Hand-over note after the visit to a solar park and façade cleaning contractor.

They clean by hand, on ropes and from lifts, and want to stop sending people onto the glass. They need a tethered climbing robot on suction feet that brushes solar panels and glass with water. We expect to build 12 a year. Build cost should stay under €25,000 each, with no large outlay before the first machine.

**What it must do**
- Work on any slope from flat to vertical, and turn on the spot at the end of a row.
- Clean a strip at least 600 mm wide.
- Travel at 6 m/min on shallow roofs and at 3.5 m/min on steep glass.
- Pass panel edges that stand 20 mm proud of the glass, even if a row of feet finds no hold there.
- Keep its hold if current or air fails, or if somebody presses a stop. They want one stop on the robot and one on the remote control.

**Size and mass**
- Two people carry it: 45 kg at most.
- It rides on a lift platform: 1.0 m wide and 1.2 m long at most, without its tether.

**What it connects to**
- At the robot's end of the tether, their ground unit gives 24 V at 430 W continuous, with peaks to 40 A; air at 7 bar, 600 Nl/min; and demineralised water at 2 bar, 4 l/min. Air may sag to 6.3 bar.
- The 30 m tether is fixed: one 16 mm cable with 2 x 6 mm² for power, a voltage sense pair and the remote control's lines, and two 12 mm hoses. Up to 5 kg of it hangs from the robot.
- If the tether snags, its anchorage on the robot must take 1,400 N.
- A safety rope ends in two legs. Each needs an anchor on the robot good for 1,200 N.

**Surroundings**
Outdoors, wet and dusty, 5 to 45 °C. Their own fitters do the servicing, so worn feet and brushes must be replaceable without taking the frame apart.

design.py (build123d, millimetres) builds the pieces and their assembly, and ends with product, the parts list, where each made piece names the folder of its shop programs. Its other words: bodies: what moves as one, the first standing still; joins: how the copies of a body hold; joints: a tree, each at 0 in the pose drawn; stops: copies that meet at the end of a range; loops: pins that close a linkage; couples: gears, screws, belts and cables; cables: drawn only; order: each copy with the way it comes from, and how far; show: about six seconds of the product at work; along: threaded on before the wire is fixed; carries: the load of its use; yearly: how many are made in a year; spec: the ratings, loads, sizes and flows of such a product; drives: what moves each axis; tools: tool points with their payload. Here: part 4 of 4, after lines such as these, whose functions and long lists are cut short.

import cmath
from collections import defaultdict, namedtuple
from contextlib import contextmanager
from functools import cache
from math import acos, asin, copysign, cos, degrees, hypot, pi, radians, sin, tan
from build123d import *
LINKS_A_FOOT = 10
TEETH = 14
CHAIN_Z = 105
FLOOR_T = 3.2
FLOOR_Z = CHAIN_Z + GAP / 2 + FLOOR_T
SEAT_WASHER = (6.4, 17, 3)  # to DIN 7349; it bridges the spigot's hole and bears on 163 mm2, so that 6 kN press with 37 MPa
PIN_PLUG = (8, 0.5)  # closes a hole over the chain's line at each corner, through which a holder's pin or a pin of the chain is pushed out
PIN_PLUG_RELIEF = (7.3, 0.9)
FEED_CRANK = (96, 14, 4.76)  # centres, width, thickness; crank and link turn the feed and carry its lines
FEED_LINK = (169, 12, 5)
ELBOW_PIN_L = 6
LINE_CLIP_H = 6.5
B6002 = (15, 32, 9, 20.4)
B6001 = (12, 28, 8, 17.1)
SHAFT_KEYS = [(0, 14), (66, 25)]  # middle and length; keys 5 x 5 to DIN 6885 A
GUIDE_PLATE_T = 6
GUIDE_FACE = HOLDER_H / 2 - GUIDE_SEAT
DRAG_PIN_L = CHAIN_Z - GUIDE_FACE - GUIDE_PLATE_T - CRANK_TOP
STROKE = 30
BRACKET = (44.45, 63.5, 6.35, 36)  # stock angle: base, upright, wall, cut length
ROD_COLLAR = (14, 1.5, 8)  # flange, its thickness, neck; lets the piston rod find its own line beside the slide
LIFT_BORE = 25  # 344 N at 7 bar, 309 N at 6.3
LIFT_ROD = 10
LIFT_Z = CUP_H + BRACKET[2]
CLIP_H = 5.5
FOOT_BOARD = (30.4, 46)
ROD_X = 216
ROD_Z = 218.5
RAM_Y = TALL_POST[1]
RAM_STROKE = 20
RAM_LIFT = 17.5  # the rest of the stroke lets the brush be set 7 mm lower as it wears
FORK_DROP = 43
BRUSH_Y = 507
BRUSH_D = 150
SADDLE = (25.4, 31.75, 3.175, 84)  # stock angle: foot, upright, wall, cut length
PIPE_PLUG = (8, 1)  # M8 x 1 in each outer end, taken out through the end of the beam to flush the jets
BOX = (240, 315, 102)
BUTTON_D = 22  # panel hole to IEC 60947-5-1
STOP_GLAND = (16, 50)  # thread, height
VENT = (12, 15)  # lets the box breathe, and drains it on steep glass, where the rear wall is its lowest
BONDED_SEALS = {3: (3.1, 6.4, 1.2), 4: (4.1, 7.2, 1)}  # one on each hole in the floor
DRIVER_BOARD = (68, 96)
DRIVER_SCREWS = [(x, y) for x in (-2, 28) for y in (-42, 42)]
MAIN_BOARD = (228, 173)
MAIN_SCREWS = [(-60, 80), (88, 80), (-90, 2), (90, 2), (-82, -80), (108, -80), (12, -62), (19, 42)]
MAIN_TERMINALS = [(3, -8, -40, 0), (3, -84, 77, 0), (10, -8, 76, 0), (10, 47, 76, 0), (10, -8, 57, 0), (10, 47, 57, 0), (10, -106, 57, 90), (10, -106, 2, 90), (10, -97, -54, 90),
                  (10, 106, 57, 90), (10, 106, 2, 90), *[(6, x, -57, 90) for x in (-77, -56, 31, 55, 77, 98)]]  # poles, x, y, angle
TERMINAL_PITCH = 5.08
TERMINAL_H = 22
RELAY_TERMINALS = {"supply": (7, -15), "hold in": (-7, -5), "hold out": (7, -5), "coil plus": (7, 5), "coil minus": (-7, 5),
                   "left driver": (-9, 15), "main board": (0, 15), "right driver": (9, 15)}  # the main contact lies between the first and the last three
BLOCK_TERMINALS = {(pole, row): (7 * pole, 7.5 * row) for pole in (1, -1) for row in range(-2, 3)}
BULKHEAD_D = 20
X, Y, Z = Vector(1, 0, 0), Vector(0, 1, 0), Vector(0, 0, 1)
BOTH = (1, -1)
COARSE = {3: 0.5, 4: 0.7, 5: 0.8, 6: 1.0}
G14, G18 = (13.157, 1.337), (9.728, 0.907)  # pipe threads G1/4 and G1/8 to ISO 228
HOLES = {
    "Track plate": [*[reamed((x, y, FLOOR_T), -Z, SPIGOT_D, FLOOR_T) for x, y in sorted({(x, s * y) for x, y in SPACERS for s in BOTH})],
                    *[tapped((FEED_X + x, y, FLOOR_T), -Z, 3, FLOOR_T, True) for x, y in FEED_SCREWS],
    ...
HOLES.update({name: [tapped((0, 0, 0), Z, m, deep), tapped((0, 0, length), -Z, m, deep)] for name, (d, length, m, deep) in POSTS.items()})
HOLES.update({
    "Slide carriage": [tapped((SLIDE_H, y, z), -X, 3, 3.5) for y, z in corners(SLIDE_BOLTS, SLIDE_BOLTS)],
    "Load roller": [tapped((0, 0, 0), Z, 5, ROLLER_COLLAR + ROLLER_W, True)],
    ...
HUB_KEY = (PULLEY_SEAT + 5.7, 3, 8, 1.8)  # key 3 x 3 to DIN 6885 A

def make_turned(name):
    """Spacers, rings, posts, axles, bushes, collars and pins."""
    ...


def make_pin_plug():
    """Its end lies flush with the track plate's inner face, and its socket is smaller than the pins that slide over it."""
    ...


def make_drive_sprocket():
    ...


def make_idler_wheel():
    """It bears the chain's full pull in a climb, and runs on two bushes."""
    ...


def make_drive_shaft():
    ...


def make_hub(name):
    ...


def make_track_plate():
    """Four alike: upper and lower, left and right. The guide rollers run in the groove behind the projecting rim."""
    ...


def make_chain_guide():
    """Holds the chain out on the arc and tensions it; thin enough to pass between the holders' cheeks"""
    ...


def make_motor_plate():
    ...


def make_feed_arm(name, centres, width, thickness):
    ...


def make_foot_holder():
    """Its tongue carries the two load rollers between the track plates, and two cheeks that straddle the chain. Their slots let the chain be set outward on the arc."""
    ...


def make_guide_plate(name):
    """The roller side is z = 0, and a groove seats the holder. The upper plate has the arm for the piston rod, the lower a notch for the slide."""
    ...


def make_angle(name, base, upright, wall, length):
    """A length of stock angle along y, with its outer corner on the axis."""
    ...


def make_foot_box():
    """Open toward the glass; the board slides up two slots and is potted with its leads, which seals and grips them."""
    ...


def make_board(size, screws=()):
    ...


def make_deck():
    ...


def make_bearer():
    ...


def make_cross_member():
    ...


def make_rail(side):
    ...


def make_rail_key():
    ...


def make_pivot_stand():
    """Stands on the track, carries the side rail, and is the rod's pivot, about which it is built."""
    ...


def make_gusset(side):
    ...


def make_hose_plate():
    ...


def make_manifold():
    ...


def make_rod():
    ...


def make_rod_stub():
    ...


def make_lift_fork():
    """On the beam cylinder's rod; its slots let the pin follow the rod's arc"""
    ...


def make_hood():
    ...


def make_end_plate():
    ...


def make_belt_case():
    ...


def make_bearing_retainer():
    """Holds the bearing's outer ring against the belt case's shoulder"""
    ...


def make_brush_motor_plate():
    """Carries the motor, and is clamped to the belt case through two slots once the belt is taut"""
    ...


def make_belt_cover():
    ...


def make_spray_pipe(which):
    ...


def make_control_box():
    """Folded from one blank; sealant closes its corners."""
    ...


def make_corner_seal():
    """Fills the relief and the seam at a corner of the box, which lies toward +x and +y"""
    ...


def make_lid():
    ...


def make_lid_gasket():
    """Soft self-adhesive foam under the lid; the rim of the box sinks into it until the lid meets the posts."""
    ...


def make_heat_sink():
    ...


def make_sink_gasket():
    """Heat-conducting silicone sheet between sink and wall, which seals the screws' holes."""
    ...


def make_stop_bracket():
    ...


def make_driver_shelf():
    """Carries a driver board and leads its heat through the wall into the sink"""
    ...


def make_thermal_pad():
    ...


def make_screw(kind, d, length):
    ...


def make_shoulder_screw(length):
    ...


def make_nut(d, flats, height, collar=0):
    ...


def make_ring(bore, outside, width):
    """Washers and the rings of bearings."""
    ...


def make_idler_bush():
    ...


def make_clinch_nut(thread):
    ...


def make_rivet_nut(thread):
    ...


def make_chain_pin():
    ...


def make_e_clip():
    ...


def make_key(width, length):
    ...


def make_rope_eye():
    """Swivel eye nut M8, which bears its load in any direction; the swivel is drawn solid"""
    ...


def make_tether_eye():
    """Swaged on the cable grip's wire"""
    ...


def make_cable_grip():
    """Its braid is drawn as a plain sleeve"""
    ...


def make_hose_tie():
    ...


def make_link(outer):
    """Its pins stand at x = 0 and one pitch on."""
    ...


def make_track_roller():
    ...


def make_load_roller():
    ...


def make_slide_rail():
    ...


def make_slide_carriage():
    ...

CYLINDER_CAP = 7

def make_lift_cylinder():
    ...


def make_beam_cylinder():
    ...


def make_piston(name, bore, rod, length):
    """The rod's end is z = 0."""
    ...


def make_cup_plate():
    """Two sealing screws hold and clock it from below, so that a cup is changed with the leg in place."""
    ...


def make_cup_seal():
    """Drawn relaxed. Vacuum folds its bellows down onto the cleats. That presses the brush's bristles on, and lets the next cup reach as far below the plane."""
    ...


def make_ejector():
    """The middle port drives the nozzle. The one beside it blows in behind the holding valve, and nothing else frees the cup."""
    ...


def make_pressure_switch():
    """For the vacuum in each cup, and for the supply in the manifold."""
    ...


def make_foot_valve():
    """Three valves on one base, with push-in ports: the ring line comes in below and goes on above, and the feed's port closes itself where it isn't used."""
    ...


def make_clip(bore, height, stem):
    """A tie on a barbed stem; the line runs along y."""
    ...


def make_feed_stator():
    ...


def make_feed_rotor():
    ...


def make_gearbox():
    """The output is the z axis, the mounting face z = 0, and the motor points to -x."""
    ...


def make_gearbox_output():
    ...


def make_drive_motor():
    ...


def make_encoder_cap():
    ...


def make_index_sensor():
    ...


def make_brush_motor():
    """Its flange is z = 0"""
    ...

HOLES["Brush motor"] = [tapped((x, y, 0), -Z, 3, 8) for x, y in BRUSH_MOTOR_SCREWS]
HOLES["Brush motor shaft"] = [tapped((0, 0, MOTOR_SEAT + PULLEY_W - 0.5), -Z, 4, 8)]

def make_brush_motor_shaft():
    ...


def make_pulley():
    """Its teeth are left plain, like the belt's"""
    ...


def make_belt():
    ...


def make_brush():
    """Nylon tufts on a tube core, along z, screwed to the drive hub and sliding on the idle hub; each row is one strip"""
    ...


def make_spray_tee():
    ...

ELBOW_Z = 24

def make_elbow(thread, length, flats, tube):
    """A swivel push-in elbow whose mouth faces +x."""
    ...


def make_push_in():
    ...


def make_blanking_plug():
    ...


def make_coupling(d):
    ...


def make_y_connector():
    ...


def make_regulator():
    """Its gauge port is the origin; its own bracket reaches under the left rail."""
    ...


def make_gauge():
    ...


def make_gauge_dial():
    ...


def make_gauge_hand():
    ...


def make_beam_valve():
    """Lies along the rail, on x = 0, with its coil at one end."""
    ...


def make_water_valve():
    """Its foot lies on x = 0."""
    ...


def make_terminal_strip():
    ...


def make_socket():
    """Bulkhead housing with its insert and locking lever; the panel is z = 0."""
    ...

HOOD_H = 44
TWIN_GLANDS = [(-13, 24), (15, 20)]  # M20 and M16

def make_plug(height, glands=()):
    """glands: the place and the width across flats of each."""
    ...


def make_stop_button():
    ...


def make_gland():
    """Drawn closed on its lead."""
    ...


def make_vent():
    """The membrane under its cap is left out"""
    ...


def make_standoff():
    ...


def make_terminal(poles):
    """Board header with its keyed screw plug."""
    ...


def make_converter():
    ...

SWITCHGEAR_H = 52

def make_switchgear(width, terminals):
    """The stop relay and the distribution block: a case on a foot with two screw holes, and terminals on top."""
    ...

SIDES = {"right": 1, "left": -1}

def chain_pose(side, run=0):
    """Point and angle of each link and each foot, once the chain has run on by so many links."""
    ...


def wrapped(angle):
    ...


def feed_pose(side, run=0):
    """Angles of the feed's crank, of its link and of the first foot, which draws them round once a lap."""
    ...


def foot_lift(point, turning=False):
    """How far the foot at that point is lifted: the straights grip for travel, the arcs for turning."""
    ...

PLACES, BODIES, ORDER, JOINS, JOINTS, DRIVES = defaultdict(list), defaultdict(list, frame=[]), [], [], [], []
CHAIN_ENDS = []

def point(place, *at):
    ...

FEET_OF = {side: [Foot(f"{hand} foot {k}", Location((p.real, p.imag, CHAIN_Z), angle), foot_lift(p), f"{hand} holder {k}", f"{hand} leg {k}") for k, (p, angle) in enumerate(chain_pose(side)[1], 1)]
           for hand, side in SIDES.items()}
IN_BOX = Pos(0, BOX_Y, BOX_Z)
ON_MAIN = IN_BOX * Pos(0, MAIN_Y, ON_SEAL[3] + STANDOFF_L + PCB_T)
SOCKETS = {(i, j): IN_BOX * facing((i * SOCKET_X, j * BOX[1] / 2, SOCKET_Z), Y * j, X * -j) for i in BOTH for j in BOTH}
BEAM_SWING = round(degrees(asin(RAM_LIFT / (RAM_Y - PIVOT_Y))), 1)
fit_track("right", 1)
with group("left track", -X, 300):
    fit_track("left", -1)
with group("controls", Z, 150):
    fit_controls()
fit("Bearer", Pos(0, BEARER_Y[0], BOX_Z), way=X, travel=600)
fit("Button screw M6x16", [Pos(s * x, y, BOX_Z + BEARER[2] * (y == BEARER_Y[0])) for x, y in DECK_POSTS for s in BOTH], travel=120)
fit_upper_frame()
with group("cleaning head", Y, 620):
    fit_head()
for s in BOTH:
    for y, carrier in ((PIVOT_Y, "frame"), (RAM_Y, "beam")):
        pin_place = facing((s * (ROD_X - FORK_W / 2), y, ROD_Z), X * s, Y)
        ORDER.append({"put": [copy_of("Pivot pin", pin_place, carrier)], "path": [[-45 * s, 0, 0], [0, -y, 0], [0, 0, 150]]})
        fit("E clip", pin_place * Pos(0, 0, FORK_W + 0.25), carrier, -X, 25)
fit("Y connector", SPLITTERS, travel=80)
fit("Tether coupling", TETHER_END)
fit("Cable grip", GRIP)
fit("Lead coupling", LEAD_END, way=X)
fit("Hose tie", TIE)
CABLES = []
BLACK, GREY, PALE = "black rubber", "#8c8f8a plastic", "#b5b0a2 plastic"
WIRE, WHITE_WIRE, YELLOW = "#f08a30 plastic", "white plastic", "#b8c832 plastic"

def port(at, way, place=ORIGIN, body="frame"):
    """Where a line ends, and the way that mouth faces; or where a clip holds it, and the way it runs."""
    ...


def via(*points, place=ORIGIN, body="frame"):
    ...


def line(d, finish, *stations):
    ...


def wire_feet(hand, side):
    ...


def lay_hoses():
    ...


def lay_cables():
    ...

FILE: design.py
def wire_box():
    main = lambda k, pole=0: port((pole * TERMINAL_PITCH, 0, TERMINAL_H - 1), Z, ON_MAIN * Location((*MAIN_TERMINALS[k][1:3], 0), MAIN_TERMINALS[k][3]))
    driver = lambda k, pole: port((pole * TERMINAL_PITCH, 0, TERMINAL_H - 1), Z, PLACES["Driver terminal"][k])
    insert = lambda i, j, x=0: port((x, 0, -12), -Z, SOCKETS[i, j])
    relay = lambda terminal: port((*RELAY_TERMINALS[terminal], SWITCHGEAR_H - 1), Z, PLACES["Stop relay"][0])
    rail = lambda pole, row: port((*BLOCK_TERMINALS[pole, row], SWITCHGEAR_H - 1), Z, PLACES["Distribution block"][0])
    button = lambda x, z: port((1.5 * x, 6 - BOX[1] / 2, STOP_GLAND[1] + 1.5 * z), Y, IN_BOX)  # the four cores of its lead
    arch = lambda a, b, z=274: (a, *via(*[(*tuple(a[1] + (b[1] - a[1]) * f)[:2], z) for f in ((0.25, 0.75) if (b[1] - a[1]).length > 70 else (0.5,))]), b)
    line(4.5, WIRE, insert(1, -1, -12), *via((39, -286, 246), (29, -270, 250)), rail(1, -2))
    line(4.5, WHITE_WIRE, insert(1, -1, -19), *via((24, -284, 246), (13, -270, 250)), rail(-1, -2))
    line(4.5, WIRE, *arch(rail(1, -1), relay("supply"), 258))
    # Stop loop, holding contact with the reset key across it, stop button, coil; then the button's second contact
    line(2, WHITE_WIRE, *arch(relay("hold in"), main(12, -2.5), 270))
    line(2, YELLOW, insert(1, -1, -6), *via((36, -286, 256), (0, -272, 262)), relay("hold out"))
    line(2, WHITE_WIRE, button(-1, 1), *via((-5, -278, 246), (-10, -268, 245)), relay("hold out"))
    line(2, WHITE_WIRE, button(1, 1), *via((2, -274, 247), (-7, -258, 246)), relay("coil plus"))
    line(2, WIRE, *arch(relay("coil minus"), main(12, -0.5)))
    for x, pole in ((-1, -1.5), (1, 0.5)):
        line(2, WHITE_WIRE, button(x, -1), *via((2 * x, -262, 236), (2 * x - 6, -226, 252), (2 * x - 42, -184, 276)), main(12, pole))
    for k, (hand, power, signals, terminal) in enumerate((("right", 0, 1, 14), ("left", 2, 3, 11))):
        side = SIDES[hand]
        line(3, WIRE, *arch(relay(f"{hand} driver"), driver(power, -2.5), 266))
        line(3, WHITE_WIRE, *arch(rail(-1, k - 1), driver(power, -1.5), 271))
        line(4, GREY, *arch(driver(signals, 0.5), main(terminal, -0.5), 277))
        for pole, finish in ((1.5, WIRE), (2.5, WHITE_WIRE)):
            line(3, finish, driver(power, pole), *via((side * (62 + 5 * pole), -222, 260), (side * (60 + 5 * pole), -198, 236), (side * (52 + 5 * pole), -120, 230)), insert(side, 1, -side * (5 + 4 * pole)))
        line(4, GREY, insert(side, 1, -19 * side), *via((side * 79, -34, 233), (side * 98, -76, 226), (side * 97, -184, 232), (side * 96, -200, 256)),
             *[port((side * x, y, 277), (-side, 3, 0)) for x, y in ((92, -176), (60, -66))], main(5 - k, 0.5))
    # The main board's own supply, and the rail for brush, brakes and water, which comes from behind the relay's main contact
    for k, (source, terminal, pole) in enumerate(((rail(1, 1), 0, -1), (rail(-1, 1), 0, 1), (relay("main board"), 13, -2.5), (rail(-1, 2), 13, -0.5))):
        line(3, (WIRE, WHITE_WIRE)[k % 2], *arch(source, main(terminal, pole), 272 + k))
    # The brush motor's two wires; then the signal leads, each drawn as one line for its several cores
    for terminal, pole, finish in ((15, -2.5, WIRE), (15, 2.5, WHITE_WIRE), (16, -0.5, WHITE_WIRE), (10, -2.5, PALE), (9, -2.5, WIRE), (8, -1.5, WIRE), (7, -2.5, PALE), (6, -2.5, WIRE)):
        x, y = main(terminal, pole)[1].X, main(terminal, pole)[1].Y
        lane = 0.9 * x + 4 * (terminal % 3 - 1) + 8 * (pole > 0)
        end = insert(1, -1, 12) if terminal == 16 else insert(1, 1, 14 - pole) if terminal == 15 else insert(-1, 1, -8 - 2.5 * (terminal % 6))
        line(3, finish, main(terminal, pole), port((lane, y - 9, 274), -Y), port((lane, -190, 271), (0, -4, -1)),
             *via((lane, -201, 252), (76, -260, 256) if terminal == 16 else (0.5 * lane, -190, 214 + terminal), *[(0.4 * lane, -140, 214 + terminal)] * (terminal < 16)), end)
    line(2, WIRE, main(1), *via((-78, -40, 274), (-40, -186, 270), (-40, -270, 258)), insert(-1, -1, 12))
    line(2, WHITE_WIRE, *arch(main(2, -3.5), main(4, 3.5)))
    line(2, YELLOW, *arch(main(2, 1.5), main(3, 2.5)))


for hand_, side_ in SIDES.items():
    wire_feet(hand_, side_)
lay_hoses()
lay_cables()
wire_box()

# ---------------------------------------------------------------- show
LINK_SECONDS = 0.1  # 7.6 m/min
BRUSH_RPM = 300


def gait(travel, turning=False, both=False):
    """The joints of both tracks once each chain has run on by travel[side] links; both: the feet of straights and arcs grip together."""
    values, swing = {}, lambda a, b: round(b, 2) - round(a, 2)
    for hand, side in SIDES.items():
        (links0, feet0), (links, feet) = chain_pose(side), chain_pose(side, travel[side])
        turned = {"frame": 0, **{f"{hand} link {k}": swing(a[1], b[1]) for k, (a, b) in enumerate(zip(links0, links), 1)}, **{f.holder: swing(a[1], b[1]) for f, a, b in zip(FEET_OF[side], feet0, feet)}}
        turned[f"{hand} feed"], turned[f"{hand} feed link"], _ = map(swing, feed_pose(side), feed_pose(side, travel[side]))
        values.update({j["name"]: wrapped(turned[j["moves"]] - turned[j["on"]]) for j in JOINTS if j["moves"] in turned})
        for foot, (at, angle) in zip(FEET_OF[side], feet):
            values[f"{foot.name} lift"] = min(foot_lift(at, turning), foot_lift(at, turning != both)) - foot.lift
        values[f"{hand} drive"] = values[f"{hand} idler"] = travel[side] * 360 / TEETH
        values[f"{hand} feed"] = turned[f"{hand} feed"]
    return {name: round(value, 2) for name, value in values.items()}


def work_cycle(ahead=2 * LINKS_A_FOOT, around=LINKS_A_FOOT):
    """It brushes its way ahead, lifts the head, changes over to the feet on the arcs, turns on the spot and lowers the head."""
    run = lambda k, t=0: {side: side * k - t for side in BOTH}
    poses = [({**gait(run(k)), "brush": -6 * BRUSH_RPM * LINK_SECONDS * k}, LINK_SECONDS) for k in range(1, ahead + 1)]
    poses += [({"beam": BEAM_SWING}, 0.8), (gait(run(ahead), both=True), 0.5), (gait(run(ahead), True), 0.5)]
    poses += [(gait(run(ahead, t), True), 1.4 * LINK_SECONDS) for t in range(1, around + 1)] + [({"beam": 0}, 0.8)]
    steps, now = [], {}
    for pose, seconds in poses:
        steps.append({"move": {name: value for name, value in pose.items() if value != now.get(name)}, "seconds": round(seconds, 2), "steady": seconds < 0.5})
        now.update(pose)
    return steps


# ---------------------------------------------------------------- assembly
def copies(name, piece):
    return [place * piece for place in PLACES[name]]


if __name__ == "__main__":
    assembly = Compound(children=[
        *copies("Track plate", make_track_plate()),  # Track plate
        *copies("Chain guide", make_chain_guide()),  # Chain guide
        *copies("Guide bush", make_turned("Guide bush")),  # Guide bush
        *copies("Track spacer", make_turned("Track spacer")),  # Track spacer
        *copies("Drive sprocket", make_drive_sprocket()),  # Drive sprocket
        *copies("Drive shaft", make_drive_shaft()),  # Drive shaft
        *copies("Distance ring", make_turned("Distance ring")),  # Distance ring
        *copies("Idler wheel", make_idler_wheel()),  # Idler wheel
        *copies("Idler axle", make_turned("Idler axle")),  # Idler axle
        *copies("Idler plug", make_turned("Idler plug")),  # Idler plug
        *copies("Pin plug", make_pin_plug()),  # Pin plug
        *copies("Deck post", make_turned("Deck post")),  # Deck post
        *copies("Motor post", make_turned("Motor post")),  # Motor post
        *copies("Tall post", make_turned("Tall post")),  # Tall post
        *copies("Lid post", make_turned("Lid post")),  # Lid post
        *copies("Motor plate", make_motor_plate()),  # Motor plate
        *copies("Feed crank", make_feed_arm("Feed crank", *FEED_CRANK)),  # Feed crank
        *copies("Feed link", make_feed_arm("Feed link", *FEED_LINK)),  # Feed link
        *copies("Foot holder", make_foot_holder()),  # Foot holder
        *copies("Upper guide plate", make_guide_plate("Upper guide plate")),  # Upper guide plate
        *copies("Lower guide plate", make_guide_plate("Lower guide plate")),  # Lower guide plate
        *copies("Foot bracket", make_angle("Foot bracket", *BRACKET)),  # Foot bracket
        *copies("Rod collar", make_turned("Rod collar")),  # Rod collar
        *copies("Foot box", make_foot_box()),  # Foot box
        *copies("Foot board", make_board(FOOT_BOARD)),  # Foot board
        *copies("Deck", make_deck()),  # Deck
        *copies("Bearer", make_bearer()),  # Bearer
        *copies("Cross member", make_cross_member()),  # Cross member
        *copies("Right rail", make_rail(1)),  # Right rail
        *copies("Left rail", make_rail(-1)),  # Left rail
        *copies("Rail key", make_rail_key()),  # Rail key
        *copies("Rope sleeve", make_turned("Rope sleeve")),  # Rope sleeve
        *copies("Pivot stand", make_pivot_stand()),  # Pivot stand
        *copies("Right gusset", make_gusset(1)),  # Right gusset
        *copies("Left gusset", make_gusset(-1)),  # Left gusset
        *copies("Hose plate", make_hose_plate()),  # Hose plate
        *copies("Manifold", make_manifold()),  # Manifold
        *copies("Rod", make_rod()),  # Rod
        *copies("Rod stub", make_rod_stub()),  # Rod stub
        *copies("Rod bush", make_turned("Rod bush")),  # Rod bush
        *copies("Rod sleeve", make_turned("Rod sleeve")),  # Rod sleeve
        *copies("Pivot pin", make_turned("Pivot pin")),  # Pivot pin
        *copies("Lift fork", make_lift_fork()),  # Lift fork
        *copies("Saddle", make_angle("Saddle", *SADDLE)),  # Saddle
        *copies("Hood", make_hood()),  # Hood
        *copies("End plate", make_end_plate()),  # End plate
        *copies("Belt case", make_belt_case()),  # Belt case
        *copies("Belt cover", make_belt_cover()),  # Belt cover
        *copies("Brush motor plate", make_brush_motor_plate()),  # Brush motor plate
        *copies("Drive hub", make_hub("Drive hub")),  # Drive hub
        *copies("Idle hub", make_hub("Idle hub")),  # Idle hub
        *copies("Long spray pipe", make_spray_pipe("long")),  # Long spray pipe
        *copies("Short spray pipe", make_spray_pipe("short")),  # Short spray pipe
        *copies("Control box", make_control_box()),  # Control box
        *copies("Lid", make_lid()),  # Lid
        *copies("Lid gasket", make_lid_gasket()),  # Lid gasket
        *copies("Heat sink", make_heat_sink()),  # Heat sink
        *copies("Sink gasket", make_sink_gasket()),  # Sink gasket
        *copies("Stop bracket", make_stop_bracket()),  # Stop bracket
        *copies("Driver shelf", make_driver_shelf()),  # Driver shelf
        *copies("Driver board", make_board(DRIVER_BOARD, DRIVER_SCREWS)),  # Driver board
        *copies("Main board", make_board(MAIN_BOARD, MAIN_SCREWS)),  # Main board
        *copies("Bearing retainer", make_bearing_retainer()),  # Bearing retainer
        *copies("Pulley spacer", make_turned("Pulley spacer")),  # Pulley spacer
        *copies("Outer link", make_link(outer=True)),  # Outer link
        *copies("Inner link", make_link(outer=False)),  # Inner link
        *copies("Track roller", make_track_roller()),  # Track roller
        *copies("Load roller", make_load_roller()),  # Load roller
        *copies("Idler bush", make_idler_bush()),  # Idler bush
        *copies("Slide rail", make_slide_rail()),  # Slide rail
        *copies("Slide carriage", make_slide_carriage()),  # Slide carriage
        *copies("Lift cylinder", make_lift_cylinder()),  # Lift cylinder
        *copies("Lift piston", make_piston("Lift piston", LIFT_BORE, LIFT_ROD, CHAIN_Z + GUIDE_FACE - ROD_COLLAR[1] - LIFT_Z - CYLINDER_CAP - STROKE)),  # Lift piston
        *copies("Cup plate", make_cup_plate()),  # Cup plate
        *copies("Cup seal", make_cup_seal()),  # Cup seal
        *copies("Ejector", make_ejector()),  # Ejector
        *copies("Vacuum switch", make_pressure_switch()),  # Vacuum switch
        *copies("Pressure switch", make_pressure_switch()),  # Pressure switch
        *copies("Foot valve", make_foot_valve()),  # Foot valve
        *copies("Feed stator", make_feed_stator()),  # Feed stator
        *copies("Feed rotor", make_feed_rotor()),  # Feed rotor
        *copies("Elbow pin", make_shoulder_screw(ELBOW_PIN_L)),  # Elbow pin
        *copies("Drag pin", make_shoulder_screw(DRAG_PIN_L)),  # Drag pin
        *copies("Gearbox", make_gearbox()),  # Gearbox
        *copies("Gearbox output", make_gearbox_output()),  # Gearbox output
        *copies("Drive motor", make_drive_motor()),  # Drive motor
        *copies("Encoder cap", make_encoder_cap()),  # Encoder cap
        *copies("Index sensor", make_index_sensor()),  # Index sensor
        *copies("Sprocket key", make_key(5, SHAFT_KEYS[0][1])),  # Sprocket key
        *copies("Motor key", make_key(5, SHAFT_KEYS[1][1])),  # Motor key
        *copies("Pulley key", make_key(*HUB_KEY[1:3])),  # Pulley key
        *copies("Shaft washer", make_ring(6.4, 18, 1.6)),  # Shaft washer
        *copies("Seat washer", make_ring(*SEAT_WASHER)),  # Seat washer
        *copies("Pulley washer", make_ring(4.3, 12, 1)),  # Pulley washer
        *copies("Rod washer", make_ring(5.3, 15, 1.2)),  # Rod washer
        *copies("Beam cylinder", make_beam_cylinder()),  # Beam cylinder
        *copies("Beam piston", make_piston("Beam piston", 25, 12, ROD_Z - FORK_DROP - FLOOR_Z - CYLINDER_CAP - RAM_STROKE + RAM_LIFT)),  # Beam piston
        *copies("Brush", make_brush()),  # Brush
        *copies("Brush motor", make_brush_motor()),  # Brush motor
        *copies("Brush motor shaft", make_brush_motor_shaft()),  # Brush motor shaft
        *copies("Pulley", make_pulley()),  # Pulley
        *copies("Belt", make_belt()),  # Belt
        *copies("Spray tee", make_spray_tee()),  # Spray tee
        *copies("Flush plug", make_screw("Set", PIPE_PLUG[0], 8)),  # Flush plug
        *copies("Rivet nut M4", make_rivet_nut(4)),  # Rivet nut M4
        *copies("Rivet nut M5", make_rivet_nut(5)),  # Rivet nut M5
        *copies("Rivet nut M6", make_rivet_nut(6)),  # Rivet nut M6
        *copies("Hose clip", make_clip(8.2, CLIP_H, 5)),  # Hose clip
        *copies("Bus clip", make_clip(4.2, CLIP_H, 3)),  # Bus clip
        *copies("Line clip", make_clip(10.4, LINE_CLIP_H, 3)),  # Line clip
        *copies("Hose tie", make_hose_tie()),  # Hose tie
        *copies("Locking screw M4x8", make_screw("Button", 4, 8)),  # Locking screw M4x8
        *copies("Locking screw M6x12", make_screw("Button", 6, 12)),  # Locking screw M6x12
        *copies("Sealing screw M4x8", make_screw("Cap", 4, 8)),  # Sealing screw M4x8
        *copies("Sealing screw M4x12", make_screw("Button", 4, 12)),  # Sealing screw M4x12
        *copies("Sealing screw M5x16", make_screw("Cap", 5, 16)),  # Sealing screw M5x16
        *copies("Rope eye", make_rope_eye()),  # Rope eye
        *copies("Bulkhead elbow", make_elbow(BULKHEAD_D, 18, 24, 12)),  # Bulkhead elbow
        *copies("Bulkhead nut", make_nut(BULKHEAD_D, 24, 5)),  # Bulkhead nut
        *copies("Manifold elbow", make_elbow(G14[0], 8, 17, 10)),  # Manifold elbow
        *copies("Push in fitting", make_push_in()),  # Push in fitting
        *copies("Blanking plug", make_blanking_plug()),  # Blanking plug
        *copies("Tether coupling", make_coupling(24)),  # Tether coupling
        *copies("Lead coupling", make_coupling(18)),  # Lead coupling
        *copies("Tether eye", make_tether_eye()),  # Tether eye
        *copies("Cable grip", make_cable_grip()),  # Cable grip
        *copies("Y connector", make_y_connector()),  # Y connector
        *copies("Regulator", make_regulator()),  # Regulator
        *copies("Gauge", make_gauge()),  # Gauge
        *copies("Gauge dial", make_gauge_dial()),  # Gauge dial
        *copies("Gauge hand", make_gauge_hand()),  # Gauge hand
        *copies("Beam valve", make_beam_valve()),  # Beam valve
        *copies("Water valve", make_water_valve()),  # Water valve
        *copies("Terminal strip", make_terminal_strip()),  # Terminal strip
        *copies("Socket", make_socket()),  # Socket
        *copies("Twin plug", make_plug(HOOD_H, TWIN_GLANDS)),  # Twin plug
        *copies("Tether plug", make_plug(HOOD_H, [(0, 29)])),  # Tether plug
        *copies("Socket cap", make_plug(8)),  # Socket cap
        *copies("Stop button", make_stop_button()),  # Stop button
        *copies("Button nut", make_nut(BUTTON_D, 27, 5)),  # Button nut
        *copies("Cable gland", make_gland()),  # Cable gland
        *copies("Gland nut", make_nut(STOP_GLAND[0], 22, 5)),  # Gland nut
        *copies("Vent", make_vent()),  # Vent
        *copies("Vent nut", make_nut(VENT[0], 17, 5)),  # Vent nut
        *copies("Bonded seal M3", make_ring(*BONDED_SEALS[3])),  # Bonded seal M3
        *copies("Bonded seal M4", make_ring(*BONDED_SEALS[4])),  # Bonded seal M4
        *copies("Stop relay", make_switchgear(30, RELAY_TERMINALS)),  # Stop relay
        *copies("Distribution block", make_switchgear(28, BLOCK_TERMINALS)),  # Distribution block
        *copies("Standoff", make_standoff()),  # Standoff
        *copies("Thermal pad", make_thermal_pad()),  # Thermal pad
        *copies("Corner seal", make_corner_seal()),  # Corner seal
        *copies("Terminal 3 way", make_terminal(3)),  # Terminal 3 way
        *copies("Terminal 6 way", make_terminal(6)),  # Terminal 6 way
        *copies("Terminal 10 way", make_terminal(10)),  # Terminal 10 way
        *copies("Driver terminal", make_terminal(6)),  # Driver terminal
        *copies("Converter", make_converter()),  # Converter
        *copies("Bearing 6002 outer ring", make_ring(B6002[3] + 0.6, *B6002[1:3])),  # Bearing 6002 outer ring
        *copies("Bearing 6002 inner ring", make_ring(B6002[0], B6002[3], B6002[2])),  # Bearing 6002 inner ring
        *copies("Bearing 6001 outer ring", make_ring(B6001[3] + 0.6, *B6001[1:3])),  # Bearing 6001 outer ring
        *copies("Bearing 6001 inner ring", make_ring(B6001[0], B6001[3], B6001[2])),  # Bearing 6001 inner ring
        *copies("Chain pin", make_chain_pin()),  # Chain pin
        *copies("E clip", make_e_clip()),  # E clip
        *copies("Clinch nut M4", make_clinch_nut(4)),  # Clinch nut M4
        *copies("Clinch nut M5", make_clinch_nut(5)),  # Clinch nut M5
        *copies("Lock nut M5", make_nut(5, 8, 4.7, 1.5)),  # Lock nut M5
        *copies("Lock nut M6", make_nut(6, 10, 5.2, 1.8)),  # Lock nut M6
        *copies("Thin nut M6", make_nut(6, 10, 3)),  # Thin nut M6
        *copies("Washer M6", make_ring(6.4, 12, 1.6)),  # Washer M6
        *copies("Button screw M3x6", make_screw("Button", 3, 6)),  # Button screw M3x6
        *copies("Button screw M4x10", make_screw("Button", 4, 10)),  # Button screw M4x10
        *copies("Button screw M4x12", make_screw("Button", 4, 12)),  # Button screw M4x12
        *copies("Button screw M5x8", make_screw("Button", 5, 8)),  # Button screw M5x8
        *copies("Button screw M5x12", make_screw("Button", 5, 12)),  # Button screw M5x12
        *copies("Button screw M5x16", make_screw("Button", 5, 16)),  # Button screw M5x16
        *copies("Button screw M6x16", make_screw("Button", 6, 16)),  # Button screw M6x16
        *copies("Button screw M6x20", make_screw("Button", 6, 20)),  # Button screw M6x20
        *copies("Cap screw M3x8", make_screw("Cap", 3, 8)),  # Cap screw M3x8
        *copies("Cap screw M3x10", make_screw("Cap", 3, 10)),  # Cap screw M3x10
        *copies("Cap screw M3x20", make_screw("Cap", 3, 20)),  # Cap screw M3x20
        *copies("Cap screw M4x6", make_screw("Cap", 4, 6)),  # Cap screw M4x6
        *copies("Cap screw M4x10", make_screw("Cap", 4, 10)),  # Cap screw M4x10
        *copies("Cap screw M4x12", make_screw("Cap", 4, 12)),  # Cap screw M4x12
        *copies("Cap screw M4x14", make_screw("Cap", 4, 14)),  # Cap screw M4x14
        *copies("Cap screw M4x16", make_screw("Cap", 4, 16)),  # Cap screw M4x16
        *copies("Cap screw M4x35", make_screw("Cap", 4, 35)),  # Cap screw M4x35
        *copies("Cap screw M5x12", make_screw("Cap", 5, 12)),  # Cap screw M5x12
        *copies("Cap screw M5x16", make_screw("Cap", 5, 16)),  # Cap screw M5x16
        *copies("Cap screw M5x35", make_screw("Cap", 5, 35)),  # Cap screw M5x35
        *copies("Cap screw M5x50", make_screw("Cap", 5, 50)),  # Cap screw M5x50
        *copies("Cap screw M6x20", make_screw("Cap", 6, 20)),  # Cap screw M6x20
        *copies("Cap screw M6x25", make_screw("Cap", 6, 25)),  # Cap screw M6x25
        *copies("Cap screw M6x35", make_screw("Cap", 6, 35)),  # Cap screw M6x35
        *copies("Cap screw M8x55", make_screw("Cap", 8, 55)),  # Cap screw M8x55
        *copies("Hex screw M6x35", make_screw("Hex", 6, 35)),  # Hex screw M6x35
        *copies("Sunk screw M3x8", make_screw("Sunk", 3, 8)),  # Sunk screw M3x8
        *copies("Sunk screw M3x10", make_screw("Sunk", 3, 10)),  # Sunk screw M3x10
        *copies("Sunk screw M4x10", make_screw("Sunk", 4, 10)),  # Sunk screw M4x10
        *copies("Sunk screw M5x20", make_screw("Sunk", 5, 20)),  # Sunk screw M5x20
        *copies("Set screw M4x6", make_screw("Set", 4, 6)),  # Set screw M4x6
    ])

ALU, SHEET_ALU, STAINLESS, TURNED_STEEL = "aluminium 6061-T6", "aluminium 5052-H32", "stainless steel 304", "stainless steel 303"
SILVER, STEEL, BLUE, ORANGE, BOARD_GREEN, CONNECTOR_GREY = "aluminium", "stainless steel", "#1670bc anodised aluminium", "#ee7a34 plastic", "#1d5c34 plastic", "#909295 paint"
CHAIN = "hollow-pin roller chain 12.7 x 3.3, stainless, 90 links"
LIFT_CYLINDER = "compact air cylinder 25 x 30, short series, to 10 bar, tapped M5 at both ends, with wiper, position switch and exhaust-throttle elbows"
BEAM_CYLINDER = "compact air cylinder 25 x 20, to 10 bar, with position switch and throttles"
CUP = "suction plate 118 with single-fold bellows, 6 mm stroke, ports G1/4 and G1/8"
FEED = "rotary air union with slip ring, 4 x 2 A"
GEAR_MOTOR = "worm gear motor 24 V 100 W, 75:1, hollow shaft 15, with spring brake and multi-turn absolute encoder, RS-485 and A/B"
BRUSH_MOTOR = "planetary gear motor 24 V 100 W, 300 rpm, sealed"
GAUGE = "pressure gauge 63, 0 to 10 bar, G1/4 at the back"


def threads(name, stud=None):
    listed = [{"male": False, "d": h.d, "pitch": h.pitch, "from": list(h.at), "to": list(h.at + h.way * h.depth)} for h in HOLES.get(name, []) if h.kind == "tapped"]
    if stud:
        listed.append({"male": True, "d": stud[0], "pitch": stud[1], "from": [0, 0, stud[2]], "to": [0, 0, stud[3]]})
    return {"threads": listed} if listed else {}


def made(name, material, finish, stud=None):
    return name, {"folder": name.lower().replace(" ", "_"), "material": material, "finish": finish, **threads(name, stud)}


def bought(name, sold_as, material, finish, grams, stud=None):
    return name, {"bought": sold_as, "material": material, "finish": finish, "grams": grams, **threads(name, stud)}


def standard(name, size):
    return name, {"bought": size, "material": STAINLESS, "finish": STEEL}


product = {
    "name": "Suction-foot climbing robot for cleaning solar panels",
    "yearly": 12,
    "pieces": dict([
        made("Track plate", ALU, SILVER),
        made("Chain guide", "HDPE", "white plastic"),
        made("Guide bush", ALU, SILVER),
        made("Track spacer", ALU, SILVER),
        made("Drive sprocket", TURNED_STEEL, STEEL),
        made("Drive shaft", TURNED_STEEL, STEEL),
        made("Distance ring", TURNED_STEEL, STEEL),
        made("Idler wheel", "stainless steel 420", STEEL),
        made("Idler axle", TURNED_STEEL, STEEL),
        made("Idler plug", ALU, SILVER),
        made("Pin plug", TURNED_STEEL, STEEL, (*PIN_PLUG, PIN_PLUG_RELIEF[1], FLOOR_T)),
        made("Deck post", ALU, SILVER),
        made("Motor post", ALU, SILVER),
        made("Tall post", ALU, SILVER),
        made("Lid post", ALU, SILVER),
        made("Motor plate", ALU, BLUE),
        made("Feed crank", ALU, SILVER),
        made("Feed link", "acetal (POM)", "black plastic"),
        made("Foot holder", ALU, SILVER),
        made("Upper guide plate", ALU, BLUE),
        made("Lower guide plate", ALU, BLUE),
        made("Foot bracket", ALU, BLUE),
        made("Rod collar", TURNED_STEEL, STEEL),
        made("Foot box", "PA12", "#c4c4c8 plastic"),
        made("Foot board", "FR4", BOARD_GREEN),
        made("Deck", SHEET_ALU, SILVER),
        made("Bearer", ALU, "#7d7d7a paint"),
        made("Cross member", ALU, SILVER),
        made("Right rail", "aluminium 6063-T6", SILVER),
        made("Left rail", "aluminium 6063-T6", SILVER),
        made("Rail key", STAINLESS, STEEL),
        made("Rope sleeve", ALU, SILVER),
        made("Pivot stand", ALU, SILVER),
        made("Right gusset", SHEET_ALU, SILVER),
        made("Left gusset", SHEET_ALU, SILVER),
        made("Hose plate", SHEET_ALU, SILVER),
        made("Manifold", ALU, "#e4e0c8 paint"),
        made("Rod", STAINLESS, STEEL),
        made("Rod stub", STAINLESS, STEEL),
        made("Rod bush", "phosphor bronze", "bronze"),
        made("Rod sleeve", TURNED_STEEL, STEEL),
        made("Pivot pin", TURNED_STEEL, STEEL),
        made("Lift fork", ALU, SILVER),
        made("Saddle", ALU, SILVER),
        made("Hood", SHEET_ALU, SILVER),
        made("End plate", ALU, SILVER),
        made("Belt case", ALU, SILVER),
        made("Belt cover", SHEET_ALU, SILVER),
        made("Brush motor plate", ALU, SILVER),
        made("Drive hub", ALU, SILVER),
        made("Idle hub", ALU, SILVER),
        made("Long spray pipe", STAINLESS, STEEL),
        made("Short spray pipe", STAINLESS, STEEL),
        made("Control box", SHEET_ALU, SILVER),
        made("Lid", "acrylic", "clear"),
        made("Lid gasket", "foam", "#c8cacc rubber"),
        made("Heat sink", ALU, "#1c2022 anodised aluminium"),
        made("Sink gasket", "silicone", "black rubber"),
        made("Stop bracket", SHEET_ALU, SILVER),
        made("Driver shelf", SHEET_ALU, SILVER),
        made("Driver board", "FR4", BOARD_GREEN),
        made("Main board", "FR4", BOARD_GREEN),
        made("Bearing retainer", STAINLESS, STEEL),
        made("Pulley spacer", TURNED_STEEL, STEEL),
        bought("Outer link", CHAIN, STAINLESS, STEEL, 4.3),
        bought("Inner link", CHAIN, STAINLESS, STEEL, 4.3),
        bought("Track roller", "sealed track roller 16 x 7 on an M5 stud, hardened", "stainless steel 420", STEEL, 10, (5, COARSE[5], 0, -GUIDE_PLATE_T)),
        bought("Load roller", "sealed track roller 16 x 7 with a tapped hub M5, hardened", "stainless steel 420", STEEL, 8),
        bought("Chain pin", "needle roller DIN 5402 4 x 15.8, hardened and ground", "stainless steel 420", STEEL, 1.6),
        bought("Idler bush", "flanged polymer plain bearing 15 x 17 x 9 for wet running", "acetal (POM)", "#d8c860 plastic", 1),
        bought("Slide rail", "linear guide rail MGN12 x 80, hardened and ground", "stainless steel 420", STEEL, 52),
        bought("Slide carriage", "linear guide ball carriage MGN12H", "stainless steel 420", STEEL, 54),
        bought("Lift cylinder", LIFT_CYLINDER, ALU, SILVER, 135),
        bought("Lift piston", LIFT_CYLINDER, STAINLESS, STEEL, 43),
        bought("Cup plate", CUP, ALU, "#3c4048 paint", 82),
        bought("Cup seal", CUP, "rubber EPDM", "#55575a rubber", 28),
        bought("Ejector", "vacuum ejector G1/4 with filter, holding valve and separate blow-off port, 30 Nl/min", "acetal (POM)", "#2a86c8 plastic", 17, (*G14, 0, -8)),
        bought("Vacuum switch", "vacuum sensor G1/8, 24 V, PNP", "PBT-GF30", "#b9b5a8 plastic", 10, (*G18, 0, -7)),
        bought("Pressure switch", "pressure sensor G1/8, 0 to 10 bar, 24 V, PNP", "PBT-GF30", "#b9b5a8 plastic", 10, (*G18, 0, -7)),
        bought("Foot valve", "solenoid valves on one base, 24 V 1 W: latching 5/2 with piloted check valve, 2/2 normally open, 2/2 normally closed", ALU, STEEL, 66),
        bought("Feed stator", FEED, ALU, SILVER, 130),
        bought("Feed rotor", FEED, ALU, SILVER, 80),
        bought("Elbow pin", "shoulder screw 6 x 6 with short thread M5", STAINLESS, STEEL, 4.8, (5, COARSE[5], -ELBOW_PIN_L, -ELBOW_PIN_L - 6)),
        bought("Drag pin", "shoulder screw 6 x 20 with short thread M5", STAINLESS, STEEL, 8, (5, COARSE[5], -DRAG_PIN_L, -DRAG_PIN_L - 6)),
        bought("Gearbox", GEAR_MOTOR, "aluminium A380", SILVER, 620),
        bought("Gearbox output", GEAR_MOTOR, STAINLESS, STEEL, 190),
        bought("Drive motor", GEAR_MOTOR, "mild steel S235", "zinc steel", 1200),
        bought("Encoder cap", GEAR_MOTOR, ALU, "#dcd8d2 paint", 330),
        bought("Index sensor", "inductive sensor M8 x 1 with lock nut, 24 V, 4 mm on all metals", STAINLESS, STEEL, 16, (8, 1, 0, -16.5)),
        bought("Sprocket key", "parallel key DIN 6885 A 5 x 5 x 14", STAINLESS, STEEL, 2.5),
        bought("Motor key", "parallel key DIN 6885 A 5 x 5 x 25", STAINLESS, STEEL, 4.7),
        bought("Pulley key", "parallel key DIN 6885 A 3 x 3 x 8", STAINLESS, STEEL, 0.5),
        bought("Shaft washer", "large washer 6.4 x 18 x 1.6", STAINLESS, STEEL, 2.8),
        bought("Seat washer", "heavy washer DIN 7349 6.4 x 17 x 3", STAINLESS, STEEL, 4.6),
        bought("Pulley washer", "large washer 4.3 x 12 x 1", STAINLESS, STEEL, 0.8),
        bought("Rod washer", "large washer 5.3 x 15 x 1.2", STAINLESS, STEEL, 1.5),
        bought("Beam cylinder", BEAM_CYLINDER, ALU, SILVER, 125),
        bought("Beam piston", BEAM_CYLINDER, STAINLESS, STEEL, 50),
        bought("Brush", "roller brush 150 x 728, nylon bristles 0.25 on a PVC tube core", "PA6", "#dcdcde plastic", 1100),
        bought("Brush motor", BRUSH_MOTOR, STAINLESS, STEEL, 760),
        bought("Brush motor shaft", BRUSH_MOTOR, STAINLESS, STEEL, 40),
        bought("Pulley", "timing pulley HTD 20-5M-09, bore 10 with keyway", ALU, SILVER, 22),
        bought("Belt", "timing belt HTD 295-5M-09, high-power grade, 300 N", "rubber CR", "black rubber", 10),
        bought("Spray tee", "push-in reducing tee, run 3/8 inch, branch 8 mm, with collet clips", "acetal (POM)", "#b0b0b0 plastic", 14),
        bought("Flush plug", "socket pipe plug DIN 906 M8 x 1", STAINLESS, STEEL, 2.4, (*PIPE_PLUG, 0, -8)),
        bought("Rivet nut M4", "blind rivet nut M4, knurled, flush head", STAINLESS, STEEL, 1.1),
        bought("Rivet nut M5", "blind rivet nut M5, knurled, flush head", STAINLESS, STEEL, 1.6),
        bought("Rivet nut M6", "blind rivet nut M6, knurled, flush head", STAINLESS, STEEL, 3.4),
        bought("Hose clip", "push-mount cable tie with barbed stem for a 4 mm hole", "PA6", "black plastic", 0.5),
        bought("Bus clip", "small push-mount cable tie with short barbed stem for a 4 mm hole", "PA6", "black plastic", 0.3),
        bought("Line clip", "push-mount cable tie with short barbed stem for a 4 mm hole", "PA6", "black plastic", 0.5),
        bought("Hose tie", "cable tie 4.8 wide", "PA6", "white plastic", 0.6),
        bought("Locking screw M4x8", "button head screw M4 x 8 with thread-locking patch to DIN 267-28", STAINLESS, STEEL, 1.1, (4, COARSE[4], 0, -8)),
        bought("Locking screw M6x12", "button head screw M6 x 12 with thread-locking patch to DIN 267-28", STAINLESS, STEEL, 3.6, (6, COARSE[6], 0, -12)),
        bought("Sealing screw M4x8", "socket cap screw M4 x 8 with a sealing ring under its head", STAINLESS, STEEL, 1.9, (4, COARSE[4], 0, -8)),
        bought("Sealing screw M4x12", "button head screw M4 x 12 with a sealing ring under its head", STAINLESS, STEEL, 1.5, (4, COARSE[4], 0, -12)),
        bought("Sealing screw M5x16", "socket cap screw M5 x 16 with a sealing ring under its head", STAINLESS, STEEL, 4, (5, COARSE[5], 0, -16)),
        bought("Rope eye", "swivel eye nut M8, working load 300 kg in any direction", STAINLESS, STEEL, 90),
        bought("Bulkhead elbow", "push-in bulkhead elbow M20 x 1 for 12 mm hose, with plug-in reducer", STAINLESS, STEEL, 60, (BULKHEAD_D, 1, 0, -18)),
        bought("Bulkhead nut", "bulkhead lock nut M20 x 1", STAINLESS, STEEL, 7),
        bought("Manifold elbow", "push-in swivel elbow G1/4 for 10 mm hose", "brass CW617N", "nickel", 35, (*G14, 0, -8)),
        bought("Push in fitting", "push-in fitting G1/8 for 8 mm hose", "brass C360", "brass", 14, (*G18, 0, -6)),
        bought("Blanking plug", "blanking plug G1/8", "brass C360", "brass", 6, (*G18, 0, -6)),
        bought("Tether coupling", "round supply plug 24 V 40 A with sense pair, bus, stop loop and reset, IP67", "PA6", "white plastic", 42),
        bought("Lead coupling", "round sensor plug and socket, 3 poles, IP67", "PA6", "white plastic", 14),
        bought("Tether eye", "swage eye terminal for two 2 mm wire ropes", STAINLESS, STEEL, 16),
        bought("Cable grip", "wire mesh support grip for 16 mm cable, 2 kN", STAINLESS, STEEL, 20),
        bought("Y connector", "push-in Y connector 8 to 2 x 6 mm", "acetal (POM)", "white plastic", 10),
        bought("Regulator", "pressure regulator G1/4, 0.5 to 8 bar, with bracket and push-in ports", "PA6-GF30", "#16324c plastic", 210),
        bought("Gauge", GAUGE, "ABS", "black plastic", 80, (*G14, 0, -10)),
        bought("Gauge dial", GAUGE, ALU, "white paint", 7),
        bought("Gauge hand", GAUGE, ALU, "black paint", 0.3),
        bought("Beam valve", "solenoid valve 5/2, 24 V 2 W, push-in 8 mm", "PA6-GF30", "black plastic", 95),
        bought("Water valve", "solenoid water valve 2/2 with inlet strainer 0.2 mm, 24 V 5 W, push-in 8 mm", "PA6-GF30", "black plastic", 105),
        bought("Terminal strip", "terminal strip, 2 x 18 poles, 16 A", "PA6", "#5fae5a plastic", 110),
        bought("Socket", "heavy-duty connector, bulkhead housing size 6B with flange gasket and locking clip, 24 poles of 10 A", "aluminium A380", CONNECTOR_GREY, 120),
        bought("Twin plug", "heavy-duty connector, hood size 6B with M20 and M16 cable glands, 24 poles of 10 A", "aluminium A380", CONNECTOR_GREY, 158),
        bought("Tether plug", "heavy-duty connector, hood size 6B with M25 cable gland, 24 poles of 10 A", "aluminium A380", CONNECTOR_GREY, 156),
        bought("Socket cap", "protective cap size 6B for the service socket", "PA6", CONNECTOR_GREY, 16),

        bought("Stop button", "emergency stop button 22 mm, latching, 2 NC, 24 V 3 A, with moulded lead, IP67 all round", "PA6", "#9aa2b2 plastic", 32, (BUTTON_D, 1.5, 0, -10)),
        bought("Button nut", "panel nut M22 x 1.5", "PA6", "black plastic", 2),
        bought("Cable gland", "cable gland M16 x 1.5 for 3 to 7 mm, with sealing ring, IP68", "PA6", "#9aa2b2 plastic", 7, (STOP_GLAND[0], 1.5, 0, -8)),
        bought("Gland nut", "lock nut M16 x 1.5", "PA6", "#9aa2b2 plastic", 1.3),
        bought("Vent", "breather and drain plug M12 x 1.5 with sealing ring, IP66", "PA6", "#9aa2b2 plastic", 2.5, (VENT[0], 1.5, 0, -8)),
        bought("Vent nut", "lock nut M12 x 1.5", "PA6", "#9aa2b2 plastic", 0.8),
        bought("Bonded seal M3", "bonded sealing washer 3.1 x 6.4 x 1.2 with EPDM lip", STAINLESS, STEEL, 0.2),
        bought("Bonded seal M4", "bonded sealing washer 4.1 x 7.2 x 1 with EPDM lip", STAINLESS, STEEL, 0.2),
        bought("Stop relay", "power relay 24 V 40 A with auxiliary make contact, coil 2 W", "PBT-GF30", "#1f4a3c plastic", 85),
        bought("Distribution block", "distribution block 24 V 40 A with 35 A fuse", "PA6", ORANGE, 70),
        bought("Standoff", "hexagon spacer M3 x 60, male and female", ALU, SILVER, 4.3, (3, COARSE[3], 0, -6)),
        bought("Thermal pad", "insulating thermal pad 42 x 96 x 0.3, glass-reinforced", "PET", "grey plastic", 2),
        bought("Corner seal", "bead of neutral-cure silicone sealant", "silicone", "#b8babc rubber", 1.6),
        bought("Terminal 3 way", "plug-in terminal 5.08, 3 poles, 12 A", "PBT-GF30", ORANGE, 5),
        bought("Terminal 6 way", "plug-in terminal 5.08, 6 poles, 12 A", "PBT-GF30", ORANGE, 10),
        bought("Terminal 10 way", "plug-in terminal 5.08, 10 poles, 12 A", "PBT-GF30", ORANGE, 16),
        bought("Driver terminal", "plug-in terminal 5.08, 6 poles, 16 A", "PBT-GF30", "#5fae5a plastic", 10),
        bought("Converter", "DC/DC converter 24 V to 5 V, 10 W, DIP 24", "PBT-GF30", "#d8406a plastic", 12),
        standard("Bearing 6002 outer ring", "BEARING 6002-2RS"),
        standard("Bearing 6002 inner ring", "BEARING 6002-2RS"),
        standard("Bearing 6001 outer ring", "BEARING 6001-2RS"),
        standard("Bearing 6001 inner ring", "BEARING 6001-2RS"),
        standard("E clip", "DIN6799 6"),
        standard("Clinch nut M4", "CLINCH M4"),
        standard("Clinch nut M5", "CLINCH M5"),
        standard("Lock nut M5", "ISO7040 M5"),
        standard("Lock nut M6", "ISO7040 M6"),
        standard("Thin nut M6", "ISO4035 M6"),
        standard("Washer M6", "ISO7089 M6"),
        standard("Button screw M3x6", "ISO7380 M3x6"),
        standard("Button screw M4x10", "ISO7380 M4x10"),
        standard("Button screw M4x12", "ISO7380 M4x12"),
        standard("Button screw M5x8", "ISO7380 M5x8"),
        standard("Button screw M5x12", "ISO7380 M5x12"),
        standard("Button screw M5x16", "ISO7380 M5x16"),
        standard("Button screw M6x16", "ISO7380 M6x16"),
        standard("Button screw M6x20", "ISO7380 M6x20"),
        standard("Cap screw M3x8", "ISO4762 M3x8"),
        standard("Cap screw M3x10", "ISO4762 M3x10"),
        standard("Cap screw M3x20", "ISO4762 M3x20"),
        standard("Cap screw M4x6", "ISO4762 M4x6"),
        standard("Cap screw M4x10", "ISO4762 M4x10"),
        standard("Cap screw M4x12", "ISO4762 M4x12"),
        standard("Cap screw M4x14", "ISO4762 M4x14"),
        standard("Cap screw M4x16", "ISO4762 M4x16"),
        standard("Cap screw M4x35", "ISO4762 M4x35"),
        standard("Cap screw M5x12", "ISO4762 M5x12"),
        standard("Cap screw M5x16", "ISO4762 M5x16"),
        standard("Cap screw M5x35", "ISO4762 M5x35"),
        standard("Cap screw M5x50", "ISO4762 M5x50"),
        standard("Cap screw M6x20", "ISO4762 M6x20"),
        standard("Cap screw M6x25", "ISO4762 M6x25"),
        standard("Cap screw M6x35", "ISO4762 M6x35"),
        standard("Cap screw M8x55", "ISO4762 M8x55"),
        standard("Hex screw M6x35", "ISO4017 M6x35"),
        standard("Sunk screw M3x8", "ISO10642 M3x8"),
        standard("Sunk screw M3x10", "ISO10642 M3x10"),
        standard("Sunk screw M4x10", "ISO10642 M4x10"),
        standard("Sunk screw M5x20", "ISO10642 M5x20"),
        standard("Set screw M4x6", "ISO4026 M4x6"),
    ]),
    "bodies": BODIES,
    "joins": JOINS,
    "joints": JOINTS,
    "drives": DRIVES,
    "loops": [{"type": "slot", "between": [f"{hand} beam lift", "beam"], "at": [side * ROD_X, RAM_Y, ROD_Z], "axis": [1, 0, 0], "along": [0, 1, 0]} for hand, side in SIDES.items()] + CHAIN_ENDS,
    "couples": [{"follows": "brush motor", "drive": "brush", "between": ["Pulley-2", "Pulley-1"], "belt": "Belt-1"}],
    "stops": [{"joint": "beam", "at": 0, "between": [f"Hex screw M6x35-{k}", f"Gearbox-{k}"]} for k in (1, 2)],
    "tools": [{"on": "Hood-1", "at": [0, BRUSH_Y, BRUSH_D / 2], "payload_kg": 1}],  # the water that the brush holds
    # 24 V, 17.8 A (21 A peak): from the ground unit through the tether (2 x 6 mm2, and a sense pair that holds 24 V at the robot) and the rear right socket,
    #   four contacts a pole, to the distribution block and its 35 A fuse.
    # 24 V drives, 15.8 A: from the block through the stop relay's main contact to both drivers and to the main board's drive rail; no motor, brake or water valve has another supply.
    #   The relay's coil lies in series with the remote control's stop loop, its own holding contact and the stop button;
    #   only the remote control's reset key bridges the holding contact, so unlatching a stop starts nothing. Loop, button and drive rail each have an input.
    #   Chain motors, 5 A each: one driver board each, with a 10 A fuse and a current limit at 5 A, which is 10 N m, through the front sockets and the grey cables.
    #   Brush motor, 5 A: transistor on the main board, which chops at 8.3 A (4 N m, the belt's peak), with a plug-in 10 A fuse; after 0.5 s at the limit the brush is stopped.
    #   It has two cores of 1.5 mm2 of its own, through the front right socket, the terminal strip and the grey cable along the right rod.
    #   Brakes, 0.3 A each, in the motor cables, and water valve, through the terminal strip: outputs of the main board; they close when the relay drops.
    # 24 V controls, 2 A: from the block to the main board. A stop leaves it on, and freezes all valves.
    #   Feet: a fuse and an RS-485 bus of its own for each side, through the terminal strip, the slip ring and the bus line to the nine foot boards,
    #   each of which works its three valves and reads its vacuum sensor and its cylinder's switch.
    #   Beam valve: output of the main board, through the terminal strip.
    #   Index sensors, the beam cylinders' switches and the manifold's pressure switch: 24 V inputs of the main board, high from 12.5 V, through the terminal strip.
    #   The strip's signals reach the front left socket in one cable of 16 x 0.5 mm2.
    # 5 V, 0.6 A: converter on the main board, for the processor and the encoders, whose pairs run in the motor cables. Each driver makes its own 12 V and 5 V.
    #   The encoders are absolute over many turns, so the place of each foot is known at power-up; the index sensors only check it.
    #   In a foot, the 5/2 valve lowers the leg, and its check valve locks it there. The same line drives the ejector through the open 2/2 valve, which shuts at -0.7 bar to save air.
    #   The throttles in the cylinder's two elbows meter the air out and set the leg's speed each way.
    #   Only a pulse of the closed 2/2 valve into the blow-off port frees a cup: without air or current the cups hold, and below 6.3 bar the robot halts.
    "cables": CABLES,
    "order": ORDER,
    "show": work_cycle(),
    "carries": [{"on": ["Hose plate-1", "Tether eye-1"], "newtons": 50}],  # 5 kg of hanging hoses and cable
    "spec": {"grams": 40000,
             "volts": 24, "watts": 430,
             "loads": [*[{"on": f"Rope eye-{k}", "newtons": 1200, "way": [0, 1, 0]} for k in (1, 2)],  # a fall of 0.3 m into the rope
                       {"on": "Tether eye-1", "newtons": 1400, "way": [0, -1, 0]}],  # a caught tether; both chains at their limit stay below this
             "flows": [{"of": "air", "bar": 7, "in": point(PLACES["Manifold elbow"][0], 22, 0, ELBOW_Z), "out": point(outlet, 0, 0, 16), "bore": 4} for outlet in PLACES["Push in fitting"]]},
}
